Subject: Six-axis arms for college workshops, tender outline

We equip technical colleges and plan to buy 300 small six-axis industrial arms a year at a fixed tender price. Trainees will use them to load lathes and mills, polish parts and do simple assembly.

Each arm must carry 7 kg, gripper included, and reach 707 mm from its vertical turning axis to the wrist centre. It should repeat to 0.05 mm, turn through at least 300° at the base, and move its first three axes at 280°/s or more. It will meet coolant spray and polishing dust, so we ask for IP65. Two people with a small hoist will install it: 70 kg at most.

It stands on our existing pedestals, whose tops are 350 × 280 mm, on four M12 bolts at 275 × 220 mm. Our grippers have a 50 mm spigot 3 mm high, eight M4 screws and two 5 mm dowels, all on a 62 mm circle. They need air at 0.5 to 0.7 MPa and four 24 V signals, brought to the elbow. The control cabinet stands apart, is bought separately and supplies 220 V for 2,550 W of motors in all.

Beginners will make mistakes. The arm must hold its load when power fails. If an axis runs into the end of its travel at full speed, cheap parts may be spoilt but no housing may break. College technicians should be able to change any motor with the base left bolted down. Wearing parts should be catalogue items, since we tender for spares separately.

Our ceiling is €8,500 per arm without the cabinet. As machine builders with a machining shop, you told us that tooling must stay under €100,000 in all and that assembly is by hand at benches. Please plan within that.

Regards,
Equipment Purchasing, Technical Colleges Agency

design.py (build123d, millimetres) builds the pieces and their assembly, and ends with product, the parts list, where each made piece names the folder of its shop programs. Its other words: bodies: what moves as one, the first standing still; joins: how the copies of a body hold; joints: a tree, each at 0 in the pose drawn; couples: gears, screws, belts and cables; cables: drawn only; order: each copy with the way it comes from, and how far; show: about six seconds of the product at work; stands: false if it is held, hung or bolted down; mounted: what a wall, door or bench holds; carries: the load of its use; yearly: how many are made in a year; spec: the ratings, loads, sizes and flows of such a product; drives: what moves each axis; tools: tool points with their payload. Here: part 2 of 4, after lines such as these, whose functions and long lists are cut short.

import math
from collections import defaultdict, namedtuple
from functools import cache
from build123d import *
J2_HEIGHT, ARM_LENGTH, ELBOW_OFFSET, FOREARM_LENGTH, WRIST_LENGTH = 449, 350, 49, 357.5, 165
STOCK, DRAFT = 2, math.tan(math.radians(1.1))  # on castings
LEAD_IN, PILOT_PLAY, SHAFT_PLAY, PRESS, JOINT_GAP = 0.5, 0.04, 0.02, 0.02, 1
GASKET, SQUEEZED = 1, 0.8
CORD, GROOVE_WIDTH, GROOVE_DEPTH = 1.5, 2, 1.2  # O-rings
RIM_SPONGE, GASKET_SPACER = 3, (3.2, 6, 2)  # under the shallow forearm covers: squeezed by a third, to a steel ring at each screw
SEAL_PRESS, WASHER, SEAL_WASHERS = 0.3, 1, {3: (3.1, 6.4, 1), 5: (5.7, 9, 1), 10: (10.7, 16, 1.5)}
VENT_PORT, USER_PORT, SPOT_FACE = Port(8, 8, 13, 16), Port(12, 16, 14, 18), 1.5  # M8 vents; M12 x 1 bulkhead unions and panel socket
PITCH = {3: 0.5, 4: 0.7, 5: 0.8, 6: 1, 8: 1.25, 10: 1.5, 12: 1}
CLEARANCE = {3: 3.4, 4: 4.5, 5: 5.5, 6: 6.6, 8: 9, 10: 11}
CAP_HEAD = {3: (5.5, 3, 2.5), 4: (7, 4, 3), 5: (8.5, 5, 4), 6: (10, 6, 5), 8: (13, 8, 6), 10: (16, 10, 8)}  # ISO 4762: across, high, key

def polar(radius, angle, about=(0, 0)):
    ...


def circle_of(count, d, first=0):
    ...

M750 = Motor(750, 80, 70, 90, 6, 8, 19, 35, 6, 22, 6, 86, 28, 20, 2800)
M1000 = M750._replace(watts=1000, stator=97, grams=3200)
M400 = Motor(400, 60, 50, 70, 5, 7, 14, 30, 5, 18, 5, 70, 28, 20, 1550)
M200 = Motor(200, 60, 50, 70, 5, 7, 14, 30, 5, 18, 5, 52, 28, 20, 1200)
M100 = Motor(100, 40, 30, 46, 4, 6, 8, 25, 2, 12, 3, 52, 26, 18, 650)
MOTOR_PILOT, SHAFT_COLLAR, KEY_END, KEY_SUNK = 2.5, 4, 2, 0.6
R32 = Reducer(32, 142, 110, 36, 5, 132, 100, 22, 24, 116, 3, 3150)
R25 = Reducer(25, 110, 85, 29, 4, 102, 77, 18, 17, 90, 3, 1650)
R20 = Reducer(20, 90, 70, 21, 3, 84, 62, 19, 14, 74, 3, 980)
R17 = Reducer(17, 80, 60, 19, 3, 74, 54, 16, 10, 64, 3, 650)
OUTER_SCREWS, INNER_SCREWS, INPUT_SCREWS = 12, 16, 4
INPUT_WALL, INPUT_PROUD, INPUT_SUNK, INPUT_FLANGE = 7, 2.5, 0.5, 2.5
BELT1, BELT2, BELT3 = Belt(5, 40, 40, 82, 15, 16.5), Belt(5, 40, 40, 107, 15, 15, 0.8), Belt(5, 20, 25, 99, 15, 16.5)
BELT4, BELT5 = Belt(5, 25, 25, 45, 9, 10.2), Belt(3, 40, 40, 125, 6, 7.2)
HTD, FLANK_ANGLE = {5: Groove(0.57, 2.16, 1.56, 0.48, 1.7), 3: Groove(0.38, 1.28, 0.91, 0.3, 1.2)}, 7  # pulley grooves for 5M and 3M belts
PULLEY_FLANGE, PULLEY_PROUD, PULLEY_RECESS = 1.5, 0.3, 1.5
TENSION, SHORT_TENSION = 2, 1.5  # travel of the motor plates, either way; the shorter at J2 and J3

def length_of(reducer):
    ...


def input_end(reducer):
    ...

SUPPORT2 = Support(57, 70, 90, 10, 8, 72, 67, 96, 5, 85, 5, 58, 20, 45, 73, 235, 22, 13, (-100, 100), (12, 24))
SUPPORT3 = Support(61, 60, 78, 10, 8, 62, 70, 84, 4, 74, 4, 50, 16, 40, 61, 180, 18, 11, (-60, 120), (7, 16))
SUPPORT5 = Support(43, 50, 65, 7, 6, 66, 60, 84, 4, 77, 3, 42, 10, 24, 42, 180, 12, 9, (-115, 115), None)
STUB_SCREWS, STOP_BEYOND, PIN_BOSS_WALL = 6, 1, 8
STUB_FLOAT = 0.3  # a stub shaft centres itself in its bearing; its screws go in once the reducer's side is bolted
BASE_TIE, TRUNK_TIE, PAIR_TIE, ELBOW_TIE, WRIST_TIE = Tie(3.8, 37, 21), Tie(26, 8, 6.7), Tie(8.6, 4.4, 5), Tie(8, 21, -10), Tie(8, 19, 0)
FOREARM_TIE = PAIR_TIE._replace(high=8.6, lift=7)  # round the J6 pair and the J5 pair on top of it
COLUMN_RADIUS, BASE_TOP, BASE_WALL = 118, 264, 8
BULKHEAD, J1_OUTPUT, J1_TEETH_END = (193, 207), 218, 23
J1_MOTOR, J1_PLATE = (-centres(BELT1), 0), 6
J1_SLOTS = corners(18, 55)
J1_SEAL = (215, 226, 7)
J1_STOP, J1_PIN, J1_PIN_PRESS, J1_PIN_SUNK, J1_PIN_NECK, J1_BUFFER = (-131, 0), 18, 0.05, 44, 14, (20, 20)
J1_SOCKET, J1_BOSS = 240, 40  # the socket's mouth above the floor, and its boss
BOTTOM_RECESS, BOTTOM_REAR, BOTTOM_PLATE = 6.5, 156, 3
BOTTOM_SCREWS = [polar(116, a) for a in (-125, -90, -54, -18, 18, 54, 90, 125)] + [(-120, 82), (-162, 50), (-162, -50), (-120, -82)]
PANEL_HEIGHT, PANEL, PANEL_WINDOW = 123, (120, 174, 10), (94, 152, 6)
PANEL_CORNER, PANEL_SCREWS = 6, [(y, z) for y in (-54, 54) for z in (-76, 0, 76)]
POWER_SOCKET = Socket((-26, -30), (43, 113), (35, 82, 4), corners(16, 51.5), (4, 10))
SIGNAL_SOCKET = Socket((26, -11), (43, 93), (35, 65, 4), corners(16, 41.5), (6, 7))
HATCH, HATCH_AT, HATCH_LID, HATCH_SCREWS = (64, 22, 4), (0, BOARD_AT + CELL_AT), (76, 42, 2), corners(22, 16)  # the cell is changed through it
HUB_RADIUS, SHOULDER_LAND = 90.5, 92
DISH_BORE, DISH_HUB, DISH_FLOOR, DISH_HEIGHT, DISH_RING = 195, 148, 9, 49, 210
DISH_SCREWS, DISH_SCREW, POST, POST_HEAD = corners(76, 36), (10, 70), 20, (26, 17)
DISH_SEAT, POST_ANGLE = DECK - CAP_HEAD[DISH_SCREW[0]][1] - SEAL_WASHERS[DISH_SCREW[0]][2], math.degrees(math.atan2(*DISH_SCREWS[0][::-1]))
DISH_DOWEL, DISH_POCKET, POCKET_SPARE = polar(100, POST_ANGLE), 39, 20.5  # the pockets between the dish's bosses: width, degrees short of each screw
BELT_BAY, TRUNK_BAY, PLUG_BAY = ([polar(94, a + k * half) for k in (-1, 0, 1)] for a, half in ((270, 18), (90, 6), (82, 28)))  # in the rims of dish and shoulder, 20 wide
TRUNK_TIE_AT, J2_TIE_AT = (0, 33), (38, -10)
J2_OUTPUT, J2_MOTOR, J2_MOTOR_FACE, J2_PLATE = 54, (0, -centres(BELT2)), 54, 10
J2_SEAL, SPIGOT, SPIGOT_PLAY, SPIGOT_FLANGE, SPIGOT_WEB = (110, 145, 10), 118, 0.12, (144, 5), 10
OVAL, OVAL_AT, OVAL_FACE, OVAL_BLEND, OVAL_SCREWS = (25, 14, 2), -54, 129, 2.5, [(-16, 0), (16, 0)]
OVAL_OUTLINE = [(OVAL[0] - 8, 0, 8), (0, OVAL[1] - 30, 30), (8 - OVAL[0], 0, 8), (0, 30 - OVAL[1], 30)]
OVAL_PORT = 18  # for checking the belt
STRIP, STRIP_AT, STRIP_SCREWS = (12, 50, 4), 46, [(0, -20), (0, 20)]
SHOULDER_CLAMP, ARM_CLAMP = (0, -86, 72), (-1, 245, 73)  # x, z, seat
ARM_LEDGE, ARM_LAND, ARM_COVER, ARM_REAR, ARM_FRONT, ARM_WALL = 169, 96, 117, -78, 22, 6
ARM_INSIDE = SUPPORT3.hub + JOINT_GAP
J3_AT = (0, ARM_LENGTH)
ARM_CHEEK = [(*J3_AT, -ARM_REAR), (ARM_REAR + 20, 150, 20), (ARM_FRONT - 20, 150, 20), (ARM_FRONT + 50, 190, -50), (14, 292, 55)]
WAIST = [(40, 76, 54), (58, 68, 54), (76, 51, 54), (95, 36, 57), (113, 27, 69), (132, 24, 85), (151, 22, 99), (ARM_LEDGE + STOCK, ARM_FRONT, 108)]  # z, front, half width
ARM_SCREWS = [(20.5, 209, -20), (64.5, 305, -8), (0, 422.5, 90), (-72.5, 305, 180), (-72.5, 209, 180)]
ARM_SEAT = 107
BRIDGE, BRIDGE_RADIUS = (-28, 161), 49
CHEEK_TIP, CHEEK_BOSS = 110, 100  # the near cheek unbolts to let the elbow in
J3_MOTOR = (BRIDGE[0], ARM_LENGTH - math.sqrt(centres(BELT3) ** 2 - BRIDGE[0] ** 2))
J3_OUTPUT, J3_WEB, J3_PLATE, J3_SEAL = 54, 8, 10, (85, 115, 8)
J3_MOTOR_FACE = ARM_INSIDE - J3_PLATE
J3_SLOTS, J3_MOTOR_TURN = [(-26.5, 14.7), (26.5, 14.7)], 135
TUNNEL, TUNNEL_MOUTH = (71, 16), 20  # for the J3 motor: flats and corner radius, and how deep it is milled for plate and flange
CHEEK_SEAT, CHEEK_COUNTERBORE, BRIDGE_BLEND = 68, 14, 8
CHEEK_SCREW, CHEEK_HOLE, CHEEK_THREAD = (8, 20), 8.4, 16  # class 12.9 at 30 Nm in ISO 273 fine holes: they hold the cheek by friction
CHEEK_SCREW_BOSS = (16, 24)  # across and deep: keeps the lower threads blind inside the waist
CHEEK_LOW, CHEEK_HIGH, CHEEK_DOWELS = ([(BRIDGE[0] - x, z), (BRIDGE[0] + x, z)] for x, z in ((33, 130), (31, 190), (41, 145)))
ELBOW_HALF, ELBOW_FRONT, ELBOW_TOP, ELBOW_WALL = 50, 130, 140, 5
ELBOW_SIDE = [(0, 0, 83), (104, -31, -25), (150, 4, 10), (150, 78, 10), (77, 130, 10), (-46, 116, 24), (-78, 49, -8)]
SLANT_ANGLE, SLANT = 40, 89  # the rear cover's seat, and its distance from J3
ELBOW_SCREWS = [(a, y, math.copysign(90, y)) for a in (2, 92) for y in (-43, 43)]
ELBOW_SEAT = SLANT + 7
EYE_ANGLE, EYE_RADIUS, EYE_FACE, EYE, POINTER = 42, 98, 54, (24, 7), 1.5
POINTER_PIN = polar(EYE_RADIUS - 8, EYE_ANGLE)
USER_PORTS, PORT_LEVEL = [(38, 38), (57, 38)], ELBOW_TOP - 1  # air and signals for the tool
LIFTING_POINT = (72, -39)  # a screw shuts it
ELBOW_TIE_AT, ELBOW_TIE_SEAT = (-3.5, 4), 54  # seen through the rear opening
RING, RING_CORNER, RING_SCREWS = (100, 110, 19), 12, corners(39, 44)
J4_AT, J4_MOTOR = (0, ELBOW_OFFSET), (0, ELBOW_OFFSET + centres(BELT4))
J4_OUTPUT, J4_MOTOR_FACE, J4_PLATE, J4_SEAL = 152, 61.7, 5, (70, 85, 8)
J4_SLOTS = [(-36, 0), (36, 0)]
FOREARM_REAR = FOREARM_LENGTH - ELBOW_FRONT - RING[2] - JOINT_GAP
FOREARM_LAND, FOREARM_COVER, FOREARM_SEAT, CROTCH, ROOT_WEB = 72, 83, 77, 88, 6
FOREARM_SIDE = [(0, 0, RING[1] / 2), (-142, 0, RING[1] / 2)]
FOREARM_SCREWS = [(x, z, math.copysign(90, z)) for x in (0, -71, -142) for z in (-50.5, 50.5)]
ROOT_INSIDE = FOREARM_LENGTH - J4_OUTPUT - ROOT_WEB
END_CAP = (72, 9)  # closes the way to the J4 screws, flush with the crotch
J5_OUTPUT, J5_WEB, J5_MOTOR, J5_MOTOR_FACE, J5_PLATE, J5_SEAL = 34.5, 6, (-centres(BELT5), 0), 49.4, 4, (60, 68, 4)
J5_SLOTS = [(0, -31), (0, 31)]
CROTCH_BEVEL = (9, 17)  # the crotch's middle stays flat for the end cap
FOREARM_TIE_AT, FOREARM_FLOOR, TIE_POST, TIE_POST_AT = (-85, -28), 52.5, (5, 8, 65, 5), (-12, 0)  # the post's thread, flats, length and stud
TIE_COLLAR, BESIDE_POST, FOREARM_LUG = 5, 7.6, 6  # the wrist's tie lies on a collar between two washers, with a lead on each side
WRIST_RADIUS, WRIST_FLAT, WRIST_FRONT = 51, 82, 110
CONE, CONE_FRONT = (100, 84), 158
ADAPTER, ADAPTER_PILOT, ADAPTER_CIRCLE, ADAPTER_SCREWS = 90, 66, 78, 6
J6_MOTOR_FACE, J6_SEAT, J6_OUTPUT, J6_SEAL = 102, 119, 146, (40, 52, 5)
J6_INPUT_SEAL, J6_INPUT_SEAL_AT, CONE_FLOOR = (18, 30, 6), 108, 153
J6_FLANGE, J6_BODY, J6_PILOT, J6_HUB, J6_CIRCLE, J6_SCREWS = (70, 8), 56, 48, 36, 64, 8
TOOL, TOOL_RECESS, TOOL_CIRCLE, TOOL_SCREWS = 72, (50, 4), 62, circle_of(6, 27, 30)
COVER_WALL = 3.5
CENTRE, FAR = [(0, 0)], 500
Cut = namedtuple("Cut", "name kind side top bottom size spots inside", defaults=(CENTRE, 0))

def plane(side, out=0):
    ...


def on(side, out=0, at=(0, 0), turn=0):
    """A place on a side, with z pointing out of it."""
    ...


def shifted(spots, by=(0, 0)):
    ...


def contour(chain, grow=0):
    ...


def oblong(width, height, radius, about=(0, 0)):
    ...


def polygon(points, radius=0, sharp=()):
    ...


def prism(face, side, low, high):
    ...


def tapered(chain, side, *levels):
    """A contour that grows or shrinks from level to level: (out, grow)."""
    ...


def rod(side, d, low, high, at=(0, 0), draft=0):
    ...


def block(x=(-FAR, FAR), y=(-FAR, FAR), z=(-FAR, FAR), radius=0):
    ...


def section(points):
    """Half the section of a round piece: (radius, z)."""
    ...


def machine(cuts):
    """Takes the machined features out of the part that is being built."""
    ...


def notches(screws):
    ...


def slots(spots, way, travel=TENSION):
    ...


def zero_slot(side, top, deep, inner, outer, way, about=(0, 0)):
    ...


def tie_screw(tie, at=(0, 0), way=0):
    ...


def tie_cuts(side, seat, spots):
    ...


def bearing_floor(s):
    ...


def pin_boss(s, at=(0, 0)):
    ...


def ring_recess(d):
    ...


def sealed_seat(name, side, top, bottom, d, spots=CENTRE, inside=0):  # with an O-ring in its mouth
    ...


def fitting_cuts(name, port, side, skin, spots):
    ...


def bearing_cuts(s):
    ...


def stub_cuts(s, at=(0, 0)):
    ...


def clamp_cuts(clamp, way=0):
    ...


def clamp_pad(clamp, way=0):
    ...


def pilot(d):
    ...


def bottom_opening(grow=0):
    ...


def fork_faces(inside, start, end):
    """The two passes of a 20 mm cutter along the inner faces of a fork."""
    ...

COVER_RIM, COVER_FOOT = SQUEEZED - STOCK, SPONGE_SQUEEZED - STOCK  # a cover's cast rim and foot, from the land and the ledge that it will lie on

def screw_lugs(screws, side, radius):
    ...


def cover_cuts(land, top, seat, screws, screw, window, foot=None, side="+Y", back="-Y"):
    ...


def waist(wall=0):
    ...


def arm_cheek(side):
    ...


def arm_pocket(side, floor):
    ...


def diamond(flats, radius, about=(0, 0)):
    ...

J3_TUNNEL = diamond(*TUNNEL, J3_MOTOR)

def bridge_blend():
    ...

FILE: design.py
@cache
def upper_arm_skin():
    with BuildPart() as skin:
        add(waist())
        add(block(y=(-FAR, -ARM_INSIDE - STOCK), z=(CHEEK_TIP + STOCK, FAR)), mode=Mode.SUBTRACT)
        add(block(y=(-FAR, ARM_INSIDE - STOCK), z=(BRIDGE[1], FAR)), mode=Mode.SUBTRACT)
        add(arm_cheek("+Y"))
        add(rod("+Y", 2 * BRIDGE_RADIUS, -ARM_INSIDE - STOCK, ARM_INSIDE, BRIDGE))
        add(rod("+Y", 2 * HUB_RADIUS, -SUPPORT2.hub - STOCK, SUPPORT2.hub + STOCK))
        fillet([e for e in skin.edges().filter_by(GeomType.BSPLINE) if all(abs(math.hypot((e @ t).X, (e @ t).Z) - HUB_RADIUS) < 0.05 for t in (0.3, 0.7))], 5)
        add(bridge_blend())
    return skin.part


@cache
def upper_arm_room():
    seat, s = J2_OUTPUT - length_of(R32), SUPPORT2
    with BuildPart() as room:
        add(waist(ARM_WALL))
        add(block(y=(-FAR, 17 - ARM_INSIDE)), mode=Mode.SUBTRACT)
        add([rod("+Y", CHEEK_SCREW_BOSS[0], -ARM_INSIDE, CHEEK_SCREW_BOSS[1] - ARM_INSIDE, at, DRAFT) for at in CHEEK_LOW], mode=Mode.SUBTRACT)
        add(block(y=(-FAR, SUPPORT3.seat + STOCK), z=(BRIDGE[1] - ARM_WALL, FAR)), mode=Mode.SUBTRACT)
        add(block(y=(ARM_LAND, FAR)), mode=Mode.SUBTRACT)
        add(rod("-Y", J2_SEAL[1] + 14, seat - 11, FAR), mode=Mode.SUBTRACT)
        add(rod("+Y", 2 * (HUB_RADIUS - 7), 11 - seat, s.hub - 12))
        add([rod("+Y", s.outside + 16, bearing_floor(s) - 5, FAR), rod("+Y", 2 * s.pin_radius + s.groove + 10, s.hub - s.depth - 5, FAR)], mode=Mode.SUBTRACT)
        add(prism(contour(J3_TUNNEL, -STOCK), "+Y", -ARM_INSIDE - 10, 0))
        # toward the cable side only the tunnel's top goes on: below it the waist's own hollow keeps the wall
        add(prism(contour(J3_TUNNEL), "+Y", TUNNEL_MOUTH - 1 - ARM_INSIDE, SUPPORT3.seat + STOCK + 1) - block(y=(0, FAR), z=(-FAR, J3_MOTOR[1] - 15)))
        add(arm_pocket("+Y", SUPPORT3.seat + STOCK))
        add([clamp_pad(ARM_CLAMP), pin_boss(SUPPORT3, J3_AT)], mode=Mode.SUBTRACT)
        add([rod("-Y", R32.d - 4, seat + STOCK, s.hub + 10), rod("-Y", R32.pilot - 5, -10, seat + 5), rod("+Y", s.outside - 9, 20, s.hub + 10)])
        add(rod("+Y", SUPPORT3.pilot - 5, ARM_INSIDE - 10, ARM_LAND, J3_AT))
    return room.part


def arm_land_cuts(side):
    return [Cut("cover ledge", "face", side, ARM_COVER, ARM_LAND, 20, [(ARM_REAR - 25, ARM_LEDGE), (ARM_FRONT + 25, ARM_LEDGE + 21)]),
            Cut("cover land", "face", side, ARM_LAND + STOCK, ARM_LAND, 80, [(-140, ARM_LEDGE + 10), (140, ARM_LENGTH + 85)]),
            Cut("cover screws", "tap", side, ARM_LAND, ARM_LAND - 11, 4, shifted(ARM_SCREWS))]


def hub_cuts(r, output, seal, s, radius):
    """A hub between fork cheeks: the reducer on one side, the support bearing on the other"""
    seat, lip = output - length_of(r), output - 3 - seal[2]
    return [Cut("hub face", "bore", "-Y", s.hub + STOCK + 1, s.hub, 2 * radius + 3, CENTRE, r.d - 4),
            Cut("seal seat", "seat", "-Y", s.hub, lip, seal[1], CENTRE, r.d - 4),
            Cut("reducer pocket", "bore", "-Y", lip, seat + STOCK + 1, r.d + 1, CENTRE, r.d - 4),
            Cut("reducer face", "bore", "-Y", seat + STOCK + 1, seat, r.d + 1, CENTRE, r.pilot - 5),
            Cut("reducer pilot", "seat", "-Y", seat, seat - 12, r.pilot, CENTRE, r.pilot - 5),
            Cut("reducer screws", "tap", "-Y", seat, seat - 2 * r.screw - 3, r.screw, circle_of(OUTER_SCREWS, r.outer)),
            Cut("hub face", "bore", "+Y", s.hub + STOCK + 1, s.hub, 2 * radius + 3, CENTRE, s.outside - 9), *bearing_cuts(s)]


UPPER_ARM_CUTS = [
    Cut("cheek joint", "face", "-Y", ARM_INSIDE + 8, ARM_INSIDE, 80, [(ARM_REAR - 45, CHEEK_TIP - 0.2), (ARM_FRONT + 50, BRIDGE[1] + BRIDGE_RADIUS + 5)]),
    Cut("tunnel mouth", "recess", "-Y", ARM_INSIDE, ARM_INSIDE - TUNNEL_MOUTH, 20, J3_TUNNEL),
    Cut("cheek screws", "tap", "-Y", ARM_INSIDE, ARM_INSIDE - CHEEK_THREAD, CHEEK_SCREW[0], CHEEK_LOW + CHEEK_HIGH),
    Cut("cheek dowels", "ream", "-Y", ARM_INSIDE, ARM_INSIDE - 8, 5 - PRESS, CHEEK_DOWELS),
    Cut("fork face", "bore", "-Y", STOCK + 1 - ARM_INSIDE, -ARM_INSIDE, 176, [J3_AT], SUPPORT3.pilot - 5),
    *hub_cuts(R32, J2_OUTPUT, J2_SEAL, SUPPORT2, HUB_RADIUS), *arm_land_cuts("+Y"), *stub_cuts(SUPPORT3, J3_AT), *clamp_cuts(ARM_CLAMP),
    zero_slot("-Y", SUPPORT2.hub, 4, HUB_RADIUS - 2.5, HUB_RADIUS, 180),
]


def make_upper_arm():
    with BuildPart() as arm:
        add(upper_arm_skin())
        add(upper_arm_room(), mode=Mode.SUBTRACT)
        machine(UPPER_ARM_CUTS)
    return arm.part


@cache
def drive_cheek_skin():
    with BuildPart() as skin:
        add(waist())
        add(block(y=(-FAR, STOCK - ARM_INSIDE), z=(CHEEK_TIP - STOCK, FAR)), mode=Mode.INTERSECT)
        add(arm_cheek("-Y"))
        add(rod("-Y", CHEEK_BOSS + 2 * STOCK, J3_OUTPUT - 2 - STOCK, ARM_INSIDE, J3_AT))
    return skin.part


@cache
def drive_cheek_room():
    with BuildPart() as room:
        add(waist(ARM_WALL))
        add(block(y=(-ARM_LAND, 1 - CHEEK_SEAT), z=(J3_MOTOR[1] - 24, FAR)), mode=Mode.INTERSECT)
        add(arm_pocket("-Y", CHEEK_SEAT - 1))
        add([prism(contour([(*a, 11), (*b, 8)]), "-Y", 0, FAR) for a, b in zip(CHEEK_LOW, CHEEK_DOWELS)], mode=Mode.SUBTRACT)
        add([rod("-Y", 13, 0, CHEEK_SEAT + STOCK, at) for at in CHEEK_HIGH], mode=Mode.SUBTRACT)
        add([prism(contour([(*a, 6), (*b, 6)]), "-Y", 0, CHEEK_SEAT + STOCK) for a, b in slots(shifted(J3_SLOTS, J3_MOTOR), 90, SHORT_TENSION)], mode=Mode.SUBTRACT)
        add(rod("-Y", 44, J3_OUTPUT - 10, ARM_LAND, J3_AT))
    return room.part


DRIVE_CHEEK_CUTS = [
    *arm_land_cuts("-Y"),
    Cut("screw face", "bore", "-Y", CHEEK_SEAT, J3_OUTPUT + J3_WEB, R25.inner + 10, [J3_AT], 44),
    Cut("lower screw seats", "spot", "-Y", ARM_LAND, CHEEK_SEAT, CHEEK_COUNTERBORE, CHEEK_LOW),
    Cut("upper screw seats", "spot", "-Y", CHEEK_SEAT + STOCK + 1, CHEEK_SEAT, CHEEK_COUNTERBORE, CHEEK_HIGH),
    Cut("tension screw seats", "slot", "-Y", CHEEK_SEAT + STOCK + 1, CHEEK_SEAT, 10, slots([(x + k, z) for x, z in shifted(J3_SLOTS, J3_MOTOR) for k in (-2.5, 2.5)], 90, SHORT_TENSION)),
    Cut("boss", "bore", "+Y", STOCK + 2 - J3_OUTPUT, 2 - J3_OUTPUT, CHEEK_BOSS + 10, [J3_AT], 44),
    Cut("joint face", "face", "+Y", STOCK - ARM_INSIDE, -ARM_INSIDE, 80, [(-125, CHEEK_TIP - 10), (125, ARM_LENGTH - 56)]),
    Cut("round the boss", "round", "+Y", 2 - J3_OUTPUT, STOCK - ARM_INSIDE, CHEEK_BOSS + 40, [J3_AT], CHEEK_BOSS),
    Cut("fork face", "round", "+Y", STOCK - ARM_INSIDE, -ARM_INSIDE, 200, [J3_AT], CHEEK_BOSS),
    Cut("tip", "slot", "+Y", -ARM_INSIDE, -ARM_INSIDE - 6, 20, [((ARM_REAR - 15, CHEEK_TIP - 10), (ARM_FRONT + 25, CHEEK_TIP - 10))]),
    Cut("reducer pilot", "seat", "+Y", 2 - J3_OUTPUT, -J3_OUTPUT, R25.hub, [J3_AT], 44),
    Cut("input opening", "bore", "+Y", -J3_OUTPUT, -J3_OUTPUT - J3_WEB - 1, 48, [J3_AT], 44),
    Cut("pulley opening", "bore", "+Y", -ARM_INSIDE, -CHEEK_SEAT, 41, [J3_MOTOR]),
    Cut("tension slots", "slot", "+Y", -ARM_INSIDE, -CHEEK_SEAT - 1, 6, slots(shifted(J3_SLOTS, J3_MOTOR), 90, SHORT_TENSION)),
    Cut("reducer screws", "drill", "+Y", -J3_OUTPUT, -J3_OUTPUT - J3_WEB - 1, CLEARANCE[R25.screw], shifted(circle_of(INNER_SCREWS, R25.inner), J3_AT)),
    Cut("cheek screws", "drill", "+Y", -ARM_INSIDE, -CHEEK_SEAT - 1, CHEEK_HOLE, CHEEK_LOW + CHEEK_HIGH),
    Cut("dowels", "ream", "+Y", -ARM_INSIDE, -ARM_INSIDE - 6, 5.03, CHEEK_DOWELS),
    zero_slot("+Y", -ARM_INSIDE, 4, -ARM_REAR - 2, -ARM_REAR, EYE_ANGLE, J3_AT),
]


def make_drive_cheek():
    with BuildPart() as cheek:
        add(drive_cheek_skin())
        add(drive_cheek_room(), mode=Mode.SUBTRACT)
        machine(DRIVE_CHEEK_CUTS)
    return cheek.part


def arm_dome(wall):
    """Flat over the elbow, and curving in at its foot to meet the waist."""
    with BuildPart() as dome:
        add(tapered(ARM_CHEEK, "+Y", (ARM_LAND - 30, 1 - wall), (ARM_LAND + 30, -1 - wall)))
        add(prism(contour([(ARM_COVER - 130, 219, 130), (ARM_COVER - 130, FAR, 130)], -wall), "+X", -FAR, FAR), mode=Mode.INTERSECT)
        split(bisect_by=Plane.XY.offset(ARM_LEDGE - 14))
        fillet([e for e in dome.edges() if e.bounding_box().min.Y > ARM_LAND - 10 and not (e.geom_type == GeomType.LINE and abs((e % 0).X) > 0.99)], 10 - wall)
    return dome.part


@cache
def arm_cover_skin():
    return arm_dome(0) & block(y=(ARM_LAND + COVER_RIM, FAR), z=(ARM_LEDGE + COVER_FOOT, FAR))


@cache
def arm_cover_room():
    return arm_dome(COVER_WALL + 0.5).cut(*screw_lugs(ARM_SCREWS, "+Y", 8.5))


def arm_cover_cuts(side="+Y", back="-Y"):
    return cover_cuts(ARM_LAND, ARM_COVER + 1, ARM_SEAT, ARM_SCREWS, 4, [(-100, ARM_LEDGE - 45), (100, ARM_LENGTH + 120)], (ARM_LEDGE, WAIST[-1][2] + 1), side, back)


def make_arm_cable_cover():
    with BuildPart() as cover:
        add(arm_cover_skin())
        add(arm_cover_room(), mode=Mode.SUBTRACT)
        machine(arm_cover_cuts())
    return cover.part


def make_arm_belt_cover():
    with BuildPart() as cover:
        add(make_arm_cable_cover())
        mirror(about=Plane.XZ, mode=Mode.REPLACE)
    return cover.part


# ================================================================ elbow
@cache
def elbow_body(wall=0):
    with BuildPart() as body:
        add(tapered(ELBOW_SIDE, "+Y", (0, -wall), (ELBOW_HALF - wall, -wall - (ELBOW_HALF - wall) * DRAFT)))
        fillet(body.faces().sort_by(Axis.Y)[-1].edges(), 8 - wall)
        mirror(about=Plane.XZ)
    return body.part


@cache
def elbow_skin():
    with BuildPart() as skin:
        add(elbow_body())
        split(bisect_by=plane("slant", SLANT + STOCK), keep=Keep.BOTTOM)
        split(bisect_by=plane("+X", ELBOW_FRONT + STOCK), keep=Keep.BOTTOM)
        add([rod(side, -2 * ARM_REAR, ELBOW_HALF - 10, SUPPORT3.hub + STOCK, draft=0.12) for side in ("-Y", "+Y")])
        add(tapered([(*polar(EYE_RADIUS, EYE_ANGLE), 14), (*polar(60, EYE_ANGLE), 17)], "-Y", (ELBOW_HALF - 2, 3), (EYE_FACE, 0)))
    return skin.part


def elbow_lugs(low, high, radius):
    return [prism(contour([(*a, radius), (*b, radius)]), "slant", low, high) for a, b in notches(ELBOW_SCREWS)]


ELBOW_TIE_SCREW = tie_screw(ELBOW_TIE, ELBOW_TIE_AT, 90)


@cache
def elbow_room():
    seat, s, wall = J3_OUTPUT - length_of(R25), SUPPORT3, J4_OUTPUT - length_of(R20) - 7
    with BuildPart() as room:
        add(elbow_body(ELBOW_WALL))
        split(bisect_by=plane("slant", SLANT + 10), keep=Keep.BOTTOM)
        split(bisect_by=plane("+X", wall), keep=Keep.BOTTOM)
        add([rod("-Y", J3_SEAL[1] + 10, seat - 9, FAR), rod("+Y", s.outside + 14, bearing_floor(s) - 5, FAR)], mode=Mode.SUBTRACT)
        add(elbow_lugs(SLANT - 14, FAR, 5), mode=Mode.SUBTRACT)
        add(rod("-Y", 14, EYE_FACE - 16, FAR, polar(EYE_RADIUS, EYE_ANGLE)), mode=Mode.SUBTRACT)
        add(prism(contour([(*at, 9) for at in USER_PORTS]), "+Z", PORT_LEVEL - SPOT_FACE - 6, FAR), mode=Mode.SUBTRACT)
        add(rod("+Z", 16, PORT_LEVEL - 22, FAR, LIFTING_POINT), mode=Mode.SUBTRACT)
        add(prism(contour([(*ELBOW_TIE_SCREW, 5.5), (ELBOW_TIE_SCREW[0], ELBOW_HALF, 5.5)]), "slant", ELBOW_TIE_SEAT - 10, ELBOW_TIE_SEAT + STOCK), mode=Mode.SUBTRACT)
        for y, z in shifted(J4_SLOTS, J4_MOTOR):
            pad = J4_MOTOR_FACE + J4_PLATE
            add(prism(contour([(y, z, 7), (1.5 * y, z, 7)]), "+X", pad + 1, pad + 10), mode=Mode.SUBTRACT)
            add(rod("+X", 12, pad - STOCK, pad + 2, (y, z)), mode=Mode.SUBTRACT)
        add([rod("-Y", R25.d - 4, seat + STOCK, s.hub + 10), rod("-Y", R25.pilot - 5, 0, seat + 5), rod("+Y", s.outside - 9, 20, s.hub + 10)])
        add([rod("+X", R20.pilot - 5, wall - 5, ELBOW_FRONT, J4_AT), rod("+X", R20.d - 4, wall + 7 + STOCK, ELBOW_FRONT + 10, J4_AT)])
    return room.part


J4_SEAT = J4_OUTPUT - length_of(R20)
ELBOW_CUTS = [
    *hub_cuts(R25, J3_OUTPUT, J3_SEAL, SUPPORT3, -ARM_REAR),
    Cut("eye screw", "tap", "-Y", EYE_FACE, EYE_FACE - 11, 5, [polar(EYE_RADIUS, EYE_ANGLE)]),
    Cut("pointer pin", "ream", "-Y", EYE_FACE, EYE_FACE - 5, 3 - PRESS, [POINTER_PIN]),
    zero_slot("-Y", SUPPORT3.hub, 4, -ARM_REAR - 2, -ARM_REAR, EYE_ANGLE),
    Cut("ring face", "face", "+X", ELBOW_FRONT + STOCK, ELBOW_FRONT, 80, [(-95, -15), (95, 115)]),
    Cut("reducer pocket", "bore", "+X", ELBOW_FRONT, J4_SEAT, R20.d + 0.5, [J4_AT], R20.pilot - 5),
    Cut("reducer pilot", "seat", "+X", J4_SEAT, J4_SEAT - 8, R20.pilot, [J4_AT], R20.pilot - 5),
    Cut("reducer screws", "tap", "+X", J4_SEAT, J4_SEAT - 8.5, R20.screw, shifted(circle_of(OUTER_SCREWS, R20.outer), J4_AT)),
    Cut("ring screws", "tap", "+X", ELBOW_FRONT, ELBOW_FRONT - 10, 4, shifted(RING_SCREWS, J4_AT)),
    Cut("motor plate pads", "spot", "-X", STOCK + 1 - J4_MOTOR_FACE - J4_PLATE, -J4_MOTOR_FACE - J4_PLATE, 14, shifted(J4_SLOTS, J4_MOTOR)),
    Cut("motor plate screws", "tap", "-X", -J4_MOTOR_FACE - J4_PLATE, -J4_MOTOR_FACE - J4_PLATE - 12, 4, shifted(J4_SLOTS, J4_MOTOR)),
    *fitting_cuts("air and signal ports", USER_PORT, "+Z", PORT_LEVEL, USER_PORTS), *fitting_cuts("lifting point", VENT_PORT._replace(seat=21), "+Z", PORT_LEVEL, [LIFTING_POINT]),
    Cut("cover land", "face", "slant", SLANT + STOCK, SLANT, 80, [(-65, -60), (160, 60)]),
    Cut("cover screws", "tap", "slant", SLANT, SLANT - 10.5, 4, shifted(ELBOW_SCREWS)),
    *tie_cuts("slant", ELBOW_TIE_SEAT, [ELBOW_TIE_SCREW]),
]


def make_elbow():
    with BuildPart() as elbow:
        add(elbow_skin())
        add(elbow_room(), mode=Mode.SUBTRACT)
        machine(ELBOW_CUTS)
    return elbow.part

@cache
def elbow_cover_skin():
    """The elbow's rear corner, lying on its seat."""
    return (on("slant", SLANT).inverse() * elbow_body()) & block(z=(COVER_RIM, FAR))


@cache
def elbow_cover_room():
    return (on("slant", SLANT).inverse() * elbow_body(COVER_WALL + 0.5).cut(*elbow_lugs(SLANT - 14, FAR, 8.5))) & block(z=(-3, FAR))


ELBOW_COVER_CUTS = cover_cuts(0, 32, ELBOW_SEAT - SLANT, ELBOW_SCREWS, 4, [(-65, -60), (160, 60)], None, "+Z", "-Z")


def make_elbow_cover():
    with BuildPart() as cover:
        add(elbow_cover_skin())
        add(elbow_cover_room(), mode=Mode.SUBTRACT)
        machine(ELBOW_COVER_CUTS)
    return cover.part


RING_CUTS = [
    *sealed_seat("reducer pilot", "-Z", 0, -9, R20.d),
    Cut("opening", "bore", "-Z", -9, -11, J4_SEAL[1] - 6),
    Cut("seal seat", "seat", "+Z", RING[2], RING[2] - J4_SEAL[2] - LEAD_IN, J4_SEAL[1]),
    Cut("screw heads", "spot", "+Z", RING[2], 12, 8, RING_SCREWS),
    Cut("screws", "drill", "+Z", 12, -0.5, CLEARANCE[4], RING_SCREWS),
    zero_slot("+Z", RING[2], 4, RING[1] / 2 - 2, RING[1] / 2, 90),
]


def make_j4_ring():
    with BuildPart() as ring:
        with BuildSketch():
            RectangleRounded(*RING[:2], RING_CORNER)
        extrude(amount=RING[2])
        machine(RING_CUTS)
    return ring.part


# ================================================================ forearm
FORK = SUPPORT5.hub + JOINT_GAP
J5_SEAT = J5_OUTPUT + R17.neck
FOREARM_TIE_SCREW = tie_screw(FOREARM_TIE, FOREARM_TIE_AT, 90)


def crotch(wall=0):
    """All that lies behind the bevelled crotch."""
    (back, high), x, z = CROTCH_BEVEL, -CROTCH - wall, RING[1] / 2
    half = [(x, z - high), (x - 2 * back, z + high), (-FAR, z + high)]
    return prism(polygon(half + [(u, -v) for u, v in half[::-1]], 6), "+Y", -FAR, FAR)


@cache
def forearm_skin():
    y, z = RING[0] / 2 - 0.5, RING[1] / 2
    with BuildPart() as skin:
        add(prism(contour(FOREARM_SIDE), "+Y", -FOREARM_LAND - STOCK, FOREARM_LAND + STOCK))
        root = polygon([(y, -z), (y + z * DRAFT, 0), (y, z), (-y, z), (-y - z * DRAFT, 0), (-y, -z)], RING_CORNER, (1, 4))
        add(prism(root, "-X", CROTCH + 20, FOREARM_REAR + STOCK))
        add(block((-CROTCH - 15, FAR), (STOCK - FORK, FORK - STOCK)) - crotch(), mode=Mode.SUBTRACT)
    return skin.part


@cache
def forearm_room():
    with BuildPart() as room:
        add(block((-ROOT_INSIDE - 1, -CROTCH - END_CAP[1]), (-40, 44), (-49, 49), 6))
        add(crotch(7), mode=Mode.INTERSECT)
        add(rod("-X", 68, ROOT_INSIDE - STOCK, FAR), mode=Mode.SUBTRACT)
        add(rod("-X", END_CAP[0] - 6, CROTCH - 10, CROTCH + 15))
        for side, floor, hole in (("-Y", J5_SEAT + STOCK, R17.hub - 3), ("+Y", FOREARM_FLOOR, SUPPORT5.pilot - 5)):
            add(prism(contour(FOREARM_SIDE, -5), side, floor, FOREARM_LAND + 10).cut(*screw_lugs(FOREARM_SCREWS, side, FOREARM_LUG)))
            add(rod(side, hole, FORK - 10, FOREARM_LAND))
        add(prism(contour(oblong(M100.frame + 10, M100.frame + 5, 4, J5_MOTOR)), "-Y", 30, FOREARM_LAND))
        add(prism(contour([(-128, 0, 26), (-148, 0, 38)]), "+Y", 30, FOREARM_LAND))
        add(rod("+Y", 11, FORK, FOREARM_FLOOR + 0.5 + STOCK, FOREARM_TIE_SCREW), mode=Mode.SUBTRACT)
        add(rod("+Y", RING[1] - 4, FORK, SUPPORT5.seat + STOCK) - rod("+Y", SUPPORT5.pilot - 5, 0, FAR), mode=Mode.SUBTRACT)
    return room.part


SLEEVE_SCREWS = {R32: circle_of(2, 50, 45), R20: circle_of(2, 34, 45)}
FOREARM_CUTS = [
    *(cut for side in ("-Y", "+Y") for cut in (
        Cut("cover land", "face", side, FOREARM_LAND + STOCK, FOREARM_LAND, 80, [(-240, -62), (100, 62)]),
        Cut("cover screws", "tap", side, FOREARM_LAND, FOREARM_LAND - 8, 3, shifted(FOREARM_SCREWS)))),
    Cut("reducer seat", "seat", "-Y", J5_SEAT + STOCK, J5_SEAT, R17.d, CENTRE, R17.hub - 3),
    Cut("reducer opening", "bore", "-Y", J5_SEAT, FORK - STOCK - 1, R17.hub + 2, CENTRE, R17.hub - 3),
    Cut("seal seat", "seat", "-Y", J5_SEAT, J5_SEAT - J5_SEAL[2] - LEAD_IN, J5_SEAL[1], CENTRE, R17.hub + 2),
    Cut("reducer screws", "tap", "-Y", J5_SEAT, FORK - STOCK - 1.5, R17.screw, circle_of(OUTER_SCREWS, R17.outer)),
    Cut("motor plate face", "bore", "-Y", J5_SEAT + STOCK + 1, J5_MOTOR_FACE, 86, [J5_MOTOR], M100.frame),
    Cut("motor plate screws", "tap", "-Y", J5_MOTOR_FACE, J5_MOTOR_FACE - 11.5, 4, shifted(J5_SLOTS, J5_MOTOR)),
    *stub_cuts(SUPPORT5), *tie_cuts("+Y", FOREARM_FLOOR + 0.5, [FOREARM_TIE_SCREW]),
    *(Cut("fork", "slot", side, RING[1] / 2 + 1, -1, 20, [(a[::-1], b[::-1]) for a, b in fork_faces(FORK, 70, 11 - CROTCH)]) for side in ("+Z", "-Z")),
    Cut("rear face", "face", "-X", FOREARM_REAR + STOCK, FOREARM_REAR, 80, [(-95, -62), (95, 62)]),
    Cut("reducer pilot", "seat", "-X", FOREARM_REAR, FOREARM_LENGTH - J4_OUTPUT, R20.hub),
    zero_slot("-X", FOREARM_REAR, 4, RING[1] / 2 - 2, RING[1] / 2, 90), zero_slot("+Z", RING[1] / 2, 7, -FORK - 4, -FORK, 90),
    Cut("sleeve hole", "drill", "-X", FOREARM_LENGTH - J4_OUTPUT, ROOT_INSIDE - STOCK - 1, R20.bore - 1),
    Cut("reducer screws", "drill", "-X", FOREARM_LENGTH - J4_OUTPUT, ROOT_INSIDE - STOCK - 1, CLEARANCE[R20.screw], circle_of(INNER_SCREWS, R20.inner)),
    Cut("sleeve screws", "tap", "-X", FOREARM_LENGTH - J4_OUTPUT, ROOT_INSIDE - STOCK - 1.5, 3, SLEEVE_SCREWS[R20]),
    Cut("end cap seat", "deep", "+X", -CROTCH, -CROTCH - END_CAP[1] - 1, END_CAP[0]),
    Cut("screw face", "spot", "+X", STOCK + 1 - ROOT_INSIDE, -ROOT_INSIDE, 50, circle_of(8, 21)),
]


def make_forearm():
    with BuildPart() as forearm:
        add(forearm_skin())
        add(forearm_room(), mode=Mode.SUBTRACT)
        machine(FOREARM_CUTS)
    return forearm.part


FOREARM_RIM = FOREARM_LAND + GASKET_SPACER[2]


def forearm_dome(wall, low):
    with BuildPart() as dome:
        add(tapered(FOREARM_SIDE, "+Y", (low, -wall), (FOREARM_COVER - wall, -wall - 0.5)))
        fillet(dome.faces().sort_by(Axis.Y)[-1].edges(), 6 - wall)
    return dome.part


def forearm_cover_skin():
    return forearm_dome(0, FOREARM_RIM - STOCK)


def forearm_cover_room():
    return forearm_dome(COVER_WALL, FOREARM_RIM - 2 * STOCK).cut(*screw_lugs(FOREARM_SCREWS, "+Y", 6.5))


FOREARM_COVER_CUTS = cover_cuts(FOREARM_RIM - SQUEEZED, FOREARM_COVER + 1, FOREARM_SEAT, FOREARM_SCREWS, 3, [(-240, -62), (100, 62)])


def make_forearm_cover():
    with BuildPart() as cover:
        add(forearm_cover_skin())
        add(forearm_cover_room(), mode=Mode.SUBTRACT)
        machine(FOREARM_COVER_CUTS)
    return cover.part


# ================================================================ wrist
def wrist_body(wall):
    """A barrel about J5 that runs out into the cone."""
    with BuildPart() as body:
        with BuildSketch():
            with BuildLine():
                flank = Spline([(x, r - wall) for x, r in ((-60, 66), (0, 66), (45, 61), (WRIST_FLAT, 54.5), (WRIST_FRONT + STOCK, CONE[0] / 2 - 0.3))])
                Polyline(flank @ 1, (WRIST_FRONT + STOCK, 0), (-60, 0), flank @ 0)
            make_face()
        revolve(axis=Axis.X)
        add(prism(contour([(0, 0, WRIST_RADIUS), (200, 0, WRIST_RADIUS)], -wall), "+Y", -FAR, FAR), mode=Mode.INTERSECT)
    return body.part


@cache
def wrist_skin():
    return wrist_body(0).cut(*(block((-FAR, WRIST_FLAT - STOCK), (k * (SUPPORT5.hub + STOCK), k * FAR)) for k in (-1, 1)))


@cache
def wrist_room():
    with BuildPart() as room:
        add(wrist_body(5))
        add(block((-FAR, WRIST_FRONT - 14), (J5_WEB + STOCK - J5_OUTPUT, bearing_floor(SUPPORT5) - 4)) + block((48, WRIST_FRONT - 14), (-37, 37), radius=4), mode=Mode.INTERSECT)
        add([rod("+X", ADAPTER_PILOT - 5, 70, WRIST_FRONT + 10), rod("+Y", SUPPORT5.outside - 9, 0, SUPPORT5.hub + 10)])
        add(rod("-Y", R17.hub - 5, J5_OUTPUT + STOCK, SUPPORT5.hub + 10))
    return room.part


WRIST_CUTS = [
    *(Cut("flat", "face", side, 57, SUPPORT5.hub, 80, [(-60, -95), (WRIST_FLAT, 95)]) for side in ("-Y", "+Y")),
    Cut("reducer pilot", "seat", "-Y", SUPPORT5.hub, J5_OUTPUT, R17.hub),
    zero_slot("-Y", SUPPORT5.hub, 4, WRIST_RADIUS - 3, WRIST_RADIUS, 90),
    Cut("tie post", "tap", "-Y", J5_OUTPUT, J5_OUTPUT - J5_WEB - STOCK - 2, TIE_POST[0], [TIE_POST_AT]),
    Cut("reducer screws", "drill", "-Y", J5_OUTPUT, J5_OUTPUT - J5_WEB - STOCK - 1, CLEARANCE[R17.screw], circle_of(INNER_SCREWS, R17.inner)),
    *bearing_cuts(SUPPORT5),
    Cut("screw face", "bore", "+Y", J5_WEB + STOCK + 1 - J5_OUTPUT, J5_WEB - J5_OUTPUT, R17.inner + 6.5),
    Cut("front", "face", "+X", WRIST_FRONT + STOCK, WRIST_FRONT, 80, [(-95, -56), (95, 56)]),
    Cut("adapter pilot", "seat", "+X", WRIST_FRONT, WRIST_FRONT - 15, ADAPTER_PILOT, CENTRE, ADAPTER_PILOT - 5),
    Cut("adapter screws", "tap", "+X", WRIST_FRONT, WRIST_FRONT - 9.5, 4, circle_of(ADAPTER_SCREWS, ADAPTER_CIRCLE)),
]


def make_wrist():
    with BuildPart() as wrist:
        add(wrist_skin())
        add(wrist_room(), mode=Mode.SUBTRACT)
        machine(WRIST_CUTS)
    return wrist.part


# ================================================================ turned pieces
# Outer and inner contour as (radius, z), with z rising, and what is drilled or milled afterwards.
Round = namedtuple("Round", "outer inner cuts", defaults=((), ()))


def stairs(z, *steps, inside=False, edge=0.4):
    """A contour of steps (diameter, up to z), with a lead-in on each edge that stands out."""
    out, points = -1 if inside else 1, []
    for k, (d, end) in enumerate(steps):
        before, after = (not 0 <= i < len(steps) or (d - steps[i][0]) * out > 2 * edge for i in (k - 1, k + 1))
        points += [(d / 2 - out * edge, z), (d / 2, z + edge)] if before else [(d / 2, z)]
        points += [(d / 2, end - edge), (d / 2 - out * edge, end)] if after else [(d / 2, end)]
        z = end
    return points


def half_section(piece):
    return section([*piece.outer, *(piece.inner[::-1] or [(0, piece.outer[-1][1]), (0, piece.outer[0][1])])])


def turned(piece):
    with BuildPart() as part:
        revolve(half_section(piece), Axis.Z)
        machine(piece.cuts)
    return part.part


DISH_POCKETS = [Cut("pocket", "arc", "+Z", DISH_HEIGHT, DISH_FLOOR, DISH_POCKET, [polar((DISH_BORE - DISH_POCKET) / 2, middle + k * (half - POCKET_SPARE)) for k in (-1, 0, 1)])
                for middle, half in ((0, POST_ANGLE), (90, 90 - POST_ANGLE), (180, POST_ANGLE), (270, 90 - POST_ANGLE))]
DISH = Round(  # the step on its rim holds an O-ring
    stairs(-3, (J1_SEAL[0] - 1, 14), (pilot(J1_SEAL[0]), DISH_HEIGHT - GROOVE_DEPTH), edge=LEAD_IN) + [(DISH_RING / 2, DISH_HEIGHT - GROOVE_DEPTH), (DISH_RING / 2, DISH_HEIGHT)],
    stairs(-3, (R32.hub, 0), (R32.bore - 1, DISH_FLOOR), (DISH_HUB, DISH_HEIGHT), inside=True),
    [Cut("screw heads", "spot", "+Z", DISH_FLOOR, DISH_FLOOR - 3, 9.5, circle_of(INNER_SCREWS, R32.inner)),
     Cut("reducer screws", "drill", "+Z", DISH_FLOOR - 3, -0.5, CLEARANCE[5], circle_of(INNER_SCREWS, R32.inner)),
     Cut("shoulder screws", "tap", "+Z", DISH_HEIGHT, DISH_HEIGHT - 23, DISH_SCREW[0], DISH_SCREWS),
     Cut("shoulder dowel", "ream", "+Z", DISH_HEIGHT, DISH_HEIGHT - 8, 5 - PRESS, [DISH_DOWEL]),
     Cut("sleeve screws", "tap", "+Z", DISH_FLOOR, -1.5, 3, SLEEVE_SCREWS[R32]),
     Cut("cable tie screws", "tap", "+Z", DISH_FLOOR, -1.5, 4, [tie_screw(TRUNK_TIE, TRUNK_TIE_AT, 180), tie_screw(PAIR_TIE, J2_TIE_AT, 90)]),
     *DISH_POCKETS,
     Cut("belt bay", "arc", "+Z", DISH_HEIGHT, DISH_HEIGHT - 28, 20, BELT_BAY),
     Cut("trunk bay", "arc", "+Z", DISH_HEIGHT, DISH_FLOOR + 2, 20, TRUNK_BAY)])

SPIGOT_SEAT = SUPPORT2.seat - J2_OUTPUT
SPIGOT_TOP = SPIGOT_SEAT + SPIGOT_FLANGE[1]
J2_SPIGOT = Round(
    stairs(-2, (SPIGOT - SPIGOT_PLAY, SPIGOT_SEAT), (SPIGOT_FLANGE[0], SPIGOT_TOP)),
    stairs(-2, (R32.hub, 0), (60, SPIGOT_WEB), (R32.hub, SPIGOT_TOP), inside=True),
    [Cut("shoulder screws", "drill", "+Z", SPIGOT_TOP, SPIGOT_SEAT - 0.5, CLEARANCE[5], circle_of(OUTER_SCREWS, R32.outer, 15)),
     Cut("reducer screws", "drill", "+Z", SPIGOT_WEB, -0.5, CLEARANCE[5], circle_of(INNER_SCREWS, R32.inner))])


def stub_shaft(s):  # carries the support bearing and passes the harness
    top = s.seat + s.thick
    return Round(stairs(bearing_floor(s) - 1, (s.bore - SHAFT_PLAY, s.hub + JOINT_GAP), (s.pilot - STUB_FLOAT, s.seat), (s.flange, top), edge=0.3),
                 stairs(bearing_floor(s) - 1, (s.way, top), inside=True, edge=1.5),
                 [Cut("screws", "drill", "+Z", top, s.seat - 0.5, CLEARANCE[s.screw], circle_of(STUB_SCREWS, s.circle, 30))])


def input_spots(r):
    return circle_of(INPUT_SCREWS, r.bore + INPUT_WALL, 45)


def key_seat(m, end):  # DIN 6885
    return Cut("key seat", "slot", "+X", m.shaft / 2, m.shaft / 2 - KEY_SUNK * m.key, m.key, [((0, end - KEY_END - m.key_length + m.key / 2), (0, end - KEY_END - m.key / 2))])


def end_thread(m, end):
    return Cut("end screw", "tap", "+Z", end, end - 12, m.end_screw)


def input_flange(r, m, face):
    """Bolted to a reducer's input, with a stub like the motor's shaft; face: where the motor's face lies"""
    collar = [(m.shaft + 5, face + SHAFT_COLLAR)] if face + SHAFT_COLLAR > INPUT_FLANGE else []
    return Round(stairs(-4, (pilot(r.bore), 0), (r.bore + 2 * INPUT_WALL, INPUT_FLANGE), *collar, (m.shaft - SHAFT_PLAY, face + m.reach)), (),
                 [Cut("screws", "drill", "-Z", 0, -INPUT_FLANGE - 0.5, CLEARANCE[3], input_spots(r)), end_thread(m, face + m.reach), key_seat(m, face + m.reach)])


def sleeve(r, length):
    return Round(stairs(-length, (r.bore - 1.1, 0), (r.bore + 21, 2)), stairs(-length, (r.bore - 5, 2), inside=True, edge=1),
                 [Cut("screws", "drill", "+Z", 2, -0.5, CLEARANCE[3], SLEEVE_SCREWS[r])])


J2_STUB, J3_STUB, J5_STUB = map(stub_shaft, (SUPPORT2, SUPPORT3, SUPPORT5))
J2_INPUT = input_flange(R32, M1000, J2_MOTOR_FACE - J2_OUTPUT + INPUT_SUNK)
J3_INPUT = input_flange(R25, M400, J3_MOTOR_FACE - J3_OUTPUT + INPUT_SUNK)
J1_SLEEVE, J4_SLEEVE = sleeve(R32, 83), sleeve(R20, 90)


def motor_spots(m, turn=0):
    return circle_of(4, m.circle, 45 + turn)


ADAPTER_SEAT = J6_SEAT - CAP_HEAD[4][1] - 0.5
J6_ADAPTER = Round(
    stairs(J6_MOTOR_FACE, (pilot(ADAPTER_PILOT), WRIST_FRONT), (ADAPTER - SPIGOT_PLAY, J6_SEAT)),
    stairs(J6_MOTOR_FACE, (M100.pilot, J6_MOTOR_FACE + MOTOR_PILOT + 1), (J6_INPUT_SEAL[1] - 6, J6_INPUT_SEAL_AT), (J6_INPUT_SEAL[1], J6_SEAT - 4),
           (J6_PILOT, J6_SEAT - GROOVE_DEPTH), (ring_recess(J6_PILOT), J6_SEAT), inside=True),
    [Cut("screw heads", "spot", "+Z", J6_SEAT, ADAPTER_SEAT, 8, circle_of(ADAPTER_SCREWS, ADAPTER_CIRCLE)),
     Cut("wrist screws", "drill", "+Z", ADAPTER_SEAT, WRIST_FRONT - 0.5, CLEARANCE[4], circle_of(ADAPTER_SCREWS, ADAPTER_CIRCLE)),
     Cut("reducer screws", "tap", "+Z", J6_SEAT, J6_SEAT - 8.5, 3, circle_of(J6_SCREWS, J6_CIRCLE, 22.5)),
     Cut("motor screws", "tap", "-Z", -J6_MOTOR_FACE, -J6_MOTOR_FACE - 8, 4, motor_spots(M100))])

CONE_SEAT = CONE_FLOOR - 6
WRIST_CONE = Round(
    [(CONE[0] / 2 - 0.4, WRIST_FRONT + 0.2), (CONE[0] / 2, WRIST_FRONT + 0.6), (CONE[1] / 2, CONE_FRONT - 2.5), (CONE[1] / 2 - 3, CONE_FRONT)],
    stairs(WRIST_FRONT + 0.2, (ring_recess(ADAPTER), WRIST_FRONT + GROOVE_DEPTH), (ADAPTER, J6_SEAT + 0.5), (J6_FLANGE[0] + 0.5, J6_SEAT + J6_FLANGE[1]),
           (J6_BODY + 1, J6_OUTPUT - 1), (J6_SEAL[1] - 5, CONE_FLOOR - J6_SEAL[2] - LEAD_IN), (J6_SEAL[1], CONE_FLOOR), (TOOL + 1.2, CONE_FRONT), inside=True, edge=0.3),
    [Cut("screw heads", "spot", "+Z", CONE_FLOOR, CONE_SEAT, 7, circle_of(J6_SCREWS, J6_CIRCLE, 22.5)),
     Cut("screws", "drill", "+Z", CONE_SEAT, J6_SEAT + J6_FLANGE[1] - 0.5, CLEARANCE[3], circle_of(J6_SCREWS, J6_CIRCLE, 22.5)),
     zero_slot("+Z", CONE_FRONT, 2, TOOL / 2 - 2, CONE[1] / 2, 90)])

TOOL_FLOOR = WRIST_LENGTH - TOOL_RECESS[1]
TOOL_SEAT = TOOL_FLOOR - CAP_HEAD[5][1] - WASHER
TOOL_FLANGE = Round(
    stairs(J6_OUTPUT - 1.5, (J6_SEAL[0], CONE_FLOOR + 0.6), (TOOL, WRIST_LENGTH)), (),
    [Cut("reducer pilot", "seat", "-Z", 1.5 - J6_OUTPUT, -J6_OUTPUT, J6_HUB),
     Cut("tool pilot, H7", "seat", "+Z", WRIST_LENGTH, TOOL_FLOOR, TOOL_RECESS[0]),
     Cut("screw heads", "spot", "+Z", TOOL_FLOOR, TOOL_SEAT, 9.5, TOOL_SCREWS),
     Cut("screws", "drill", "+Z", TOOL_SEAT, J6_OUTPUT - 0.5, CLEARANCE[5], TOOL_SCREWS),
     Cut("tool screws, blind", "tap", "+Z", WRIST_LENGTH, WRIST_LENGTH - 7.5, 4, circle_of(8, TOOL_CIRCLE)),
     Cut("tool dowels, H7, blind", "ream", "+Z", WRIST_LENGTH, WRIST_LENGTH - 7, 5, circle_of(2, TOOL_CIRCLE, 112.5)),
     zero_slot("-Z", -CONE_FLOOR - 0.6, 5.5, TOOL / 2 - 1.5, TOOL / 2, 90)])

ELBOW_EYE = Round(stairs(0, (EYE[0], EYE[1]), edge=0.8), stairs(0, (CLEARANCE[5], 2), (10, EYE[1]), inside=True))
J1_STOP_PIN = Round(stairs(J1_SOCKET - J1_PIN_SUNK, (J1_PIN + J1_PIN_PRESS, BASE_TOP), (J1_PIN_NECK, BASE_TOP + J1_BUFFER[1] + 2), edge=1))


def make_j1_stop_pin():
    return turned(J1_STOP_PIN)


def make_turntable_dish():
    return turned(DISH)


def make_j2_spigot():
    return turned(J2_SPIGOT)


def make_j2_stub_shaft():
    return turned(J2_STUB)


def make_j3_stub_shaft():
    return turned(J3_STUB)


def make_j5_stub_shaft():
    return turned(J5_STUB)


def make_j2_input_flange():
    return turned(J2_INPUT)


def make_j3_input_flange():
    return turned(J3_INPUT)


def make_j1_cable_sleeve():
    return turned(J1_SLEEVE)


def make_j4_cable_sleeve():
    return turned(J4_SLEEVE)


def make_j6_motor_adapter():
    return turned(J6_ADAPTER)


def make_wrist_cone():
    return turned(WRIST_CONE)


def make_tool_flange():
    return turned(TOOL_FLANGE)


def make_elbow_eye():
    return turned(ELBOW_EYE)


# ================================================================ pulleys (HTD)
# top, end: of the teeth and of the hub. With a rim the disc guides the belt; without, it only holds the pulley, and the belt slides on over it.
Pulley = namedtuple("Pulley", "belt blank top end motor reducer rim")


def tip_diameter(belt):
    return round(belt.pulley * belt.pitch / math.pi - 2 * HTD[belt.pitch].pitch_line, 2)


def rim_diameter(belt):
    return round(tip_diameter(belt) + 3.6)


def keyed_pulley(belt, m, rim=True, teeth_end=None, beyond=0):
    """z counts from the motor's face; beyond: how much further than usual the pulley stands out over the shaft's end."""
    end, hub = m.reach + PULLEY_PROUD + beyond, m.shaft + 10
    top, nose = (teeth_end, [(hub, end)]) if teeth_end else (end, [])
    foot = top - belt.face - belt.run_out
    outer = stairs(SHAFT_COLLAR, (hub, foot - PULLEY_FLANGE), (rim_diameter(belt), foot), (tip_diameter(belt), top), *nose, edge=0.3)
    return Pulley(belt, Round(outer, stairs(SHAFT_COLLAR, (m.shaft, end), inside=True, edge=0.3)), top, end, m, None, rim)


def hollow_pulley(belt, r, hub=0):
    """z counts from the end of the reducer's input shaft."""
    top = hub + PULLEY_FLANGE + belt.face
    outer = stairs(-PULLEY_RECESS, (rim_diameter(belt), top - belt.face), (tip_diameter(belt), top), edge=0.3)
    inner = stairs(-PULLEY_RECESS, (r.bore + 2 * INPUT_WALL, 0), (r.bore, top), inside=True, edge=0.3)
    return Pulley(belt, Round(outer, inner, [Cut("screws", "drill", "+Z", top, -0.5, CLEARANCE[3], input_spots(r))]), top, top, None, r, True)


J4_HUB = J4_OUTPUT - input_end(R20) - PULLEY_FLANGE - (J4_MOTOR_FACE + M200.reach + PULLEY_PROUD)
PULLEYS = {
    "J1 motor pulley": keyed_pulley(BELT1, M750, False, J1_TEETH_END), "J1 hollow pulley": hollow_pulley(BELT1, R32),
    "J2 pulley": keyed_pulley(BELT2, M1000, True, M1000.reach + PULLEY_PROUD - BELT2.run_out), "J3 pulley": keyed_pulley(BELT3, M400, False, beyond=3), "J3 input pulley": keyed_pulley(BELT3._replace(pulley=BELT3.wheel), M400, beyond=3),
    "J4 motor pulley": keyed_pulley(BELT4, M200, False), "J4 hollow pulley": hollow_pulley(BELT4, R20, J4_HUB),
    "J5 motor pulley": keyed_pulley(BELT5, M100), "J5 hollow pulley": hollow_pulley(BELT5, R17),
}


def keyway_top(m):
    return m.shaft / 2 + (1 - KEY_SUNK) * m.key + 0.3


def flank(belt):
    """One side of the groove that lies on x: its floor, both ends of the straight flank, and where the tip radius runs into the outside."""
    g, outside = HTD[belt.pitch], tip_diameter(belt) / 2
    centre, apart = outside - g.depth + g.root, g.root + g.tip
    along, across = polar(centre, -FLANK_ANGLE)
    low = polar(g.root, 90 + FLANK_ANGLE, (centre, 0))
    high = polar(math.sqrt((outside - g.tip) ** 2 - (across + apart) ** 2) - along, FLANK_ANGLE, low)
    return (outside - g.depth, 0), low, high, tuple(v * outside / (outside - g.tip) for v in polar(g.tip, 90 + FLANK_ANGLE, high))


def pulley_groove(belt):
    g, (floor, low, high, crest) = HTD[belt.pitch], flank(belt)
    with BuildSketch() as sketch:
        with BuildLine():
            RadiusArc(floor, low, g.root)
            Line(low, high)
            RadiusArc(high, crest, -g.tip)
            Polyline(crest, (crest[0] + 1, crest[1]), (crest[0] + 1, 0))
            mirror(about=Plane.XZ)
        make_face()
    return sketch.face()


def run_out(p):
    """The groove at the foot of the teeth: diameter, z of the rim's face, width."""
    return round(tip_diameter(p.belt) - 2 * HTD[p.belt.pitch].depth - 0.5, 1), p.top - p.belt.face - p.belt.run_out, p.belt.run_out


def pulley(p):
    with BuildPart() as part:
        add(turned(p.blank))
        if p.belt.run_out:
            d, foot, wide = run_out(p)
            machine([Cut("run-out", "round", "+Z", foot + wide, foot, rim_diameter(p.belt), CENTRE, d)])
        with BuildSketch(Plane.XY.offset(p.top)):
            with PolarLocations(0, p.belt.pulley):
                add(pulley_groove(p.belt))
        extrude(amount=-p.belt.face, mode=Mode.SUBTRACT)
        if p.motor:
            with BuildSketch():
                Rectangle(keyway_top(p.motor), p.motor.key, align=(Align.MIN, Align.CENTER))
            extrude(amount=p.end, mode=Mode.SUBTRACT)
    return part.part


def make_j1_motor_pulley():
    return pulley(PULLEYS["J1 motor pulley"])


def make_j1_hollow_pulley():
    return pulley(PULLEYS["J1 hollow pulley"])


def make_j2_pulley():
    return pulley(PULLEYS["J2 pulley"])


def make_j3_pulley():
    return pulley(PULLEYS["J3 pulley"])


def make_j3_input_pulley():
    return pulley(PULLEYS["J3 input pulley"])


def make_j4_motor_pulley():
    return pulley(PULLEYS["J4 motor pulley"])


def make_j4_hollow_pulley():
    return pulley(PULLEYS["J4 hollow pulley"])


def make_j5_motor_pulley():
    return pulley(PULLEYS["J5 motor pulley"])


def make_j5_hollow_pulley():
    return pulley(PULLEYS["J5 hollow pulley"])


# ================================================================ plates and gaskets
# Outline, thickness, round holes as (diameter, spots), windows and slots as contours, and tapped holes as (size, spots).
Plate = namedtuple("Plate", "outline thick holes windows taps", defaults=((), (), ()))


def plate_face(p):
    with BuildSketch() as sketch:
        add(contour(p.outline))
        for d, spots in p.holes:
            with Locations(*spots):
                Circle(d / 2, mode=Mode.SUBTRACT)
        for window in p.windows:
            add(contour(window), mode=Mode.SUBTRACT)
    return sketch.face()


def plate_taps(p):
    return [Cut("screws", "tap", "+Z", p.thick, -2 * PITCH[size], size, spots) for size, spots in p.taps]


def plate(p):
    with BuildPart() as part:
        extrude(plate_face(p), p.thick, (0, 0, 1))
        machine(plate_taps(p))
    return part.part


def motor_plate(outline, thick, m, spots, way, screw):
    r = CLEARANCE[screw] / 2
    return Plate(outline, thick, [(m.pilot + 0.5, CENTRE)], [[(*a, r), (*b, r)] for a, b in slots(spots, way)], [(m.screw, motor_spots(m))])


def mirrored(half):
    return half + [(-u, v, r) for u, v, r in half[::-1]]


def pulley_disc(p):  # the pulley's second rim
    holes = [(CLEARANCE[p.motor.end_screw], CENTRE)] if p.motor else [(p.reducer.bore + 0.5, CENTRE), (CLEARANCE[3], input_spots(p.reducer))]
    return rim_diameter(p.belt) if p.rim else p.motor.shaft + 10, holes

PLATES = {
    "J1 motor plate": motor_plate(oblong(84, 128, 8), J1_PLATE, M750, J1_SLOTS, 0, 6),
    "J3 motor plate": Plate(diamond(66, 14), J3_PLATE, [(M400.pilot + 0.5, CENTRE)], (), [(M400.screw, motor_spots(M400, 45) + J3_SLOTS)]),
    "J4 motor plate": motor_plate(mirrored([(25, -25, 5), (34, -13, -4), (36, -3, 6), (36, 3, 6), (34, 13, -4), (25, 25, 5)]), J4_PLATE, M200, J4_SLOTS, 90, 4),
    "J5 motor plate": motor_plate(oblong(42, 76, 6), J5_PLATE, M100, J5_SLOTS, 0, 4),
    "Bottom plate": Plate(bottom_opening(11.5), BOTTOM_PLATE, [(CLEARANCE[4], BOTTOM_SCREWS)]),
    "Oval cap": Plate(OVAL_OUTLINE, OVAL[2], [(CLEARANCE[3], OVAL_SCREWS)]),
    "Oval gasket": Plate(OVAL_OUTLINE, GASKET, [(3.2, OVAL_SCREWS), (OVAL_PORT, CENTRE)]),
    "Deck strip": Plate(oblong(*STRIP[:2], 2), STRIP[2], [(CLEARANCE[3], STRIP_SCREWS)]),
    "Zero pointer": Plate([(0, 0, EYE[0] / 2), (-16, 12, 2), (-16, -12, 2)], POINTER, [(CLEARANCE[5], CENTRE), (3.2, [(math.hypot(*POINTER_PIN) - EYE_RADIUS, 0)])]),
    "Bottom gasket": Plate(bottom_opening(11.5), GASKET, [(CLEARANCE[4], BOTTOM_SCREWS)], [bottom_opening()]),
    "Battery lid": Plate(oblong(*HATCH_LID[:2], 4), HATCH_LID[2], [(CLEARANCE[3], HATCH_SCREWS)]),
    "Battery lid gasket": Plate(oblong(*HATCH_LID[:2], 4), GASKET, [(3.2, HATCH_SCREWS)], [oblong(*HATCH)]),
    "Connector gasket": Plate(oblong(*PANEL[:2], PANEL_CORNER), GASKET, [(CLEARANCE[4], PANEL_SCREWS)], [oblong(*PANEL_WINDOW)]),
    **{name: Plate(oblong(*s.flange, 4), GASKET, [(4.2, s.screws)], [oblong(*s.cutout)]) for name, s in (("Socket gasket", POWER_SOCKET), ("Signal socket gasket", SIGNAL_SOCKET))},
}


def make_j1_motor_plate():
    return plate(PLATES["J1 motor plate"])
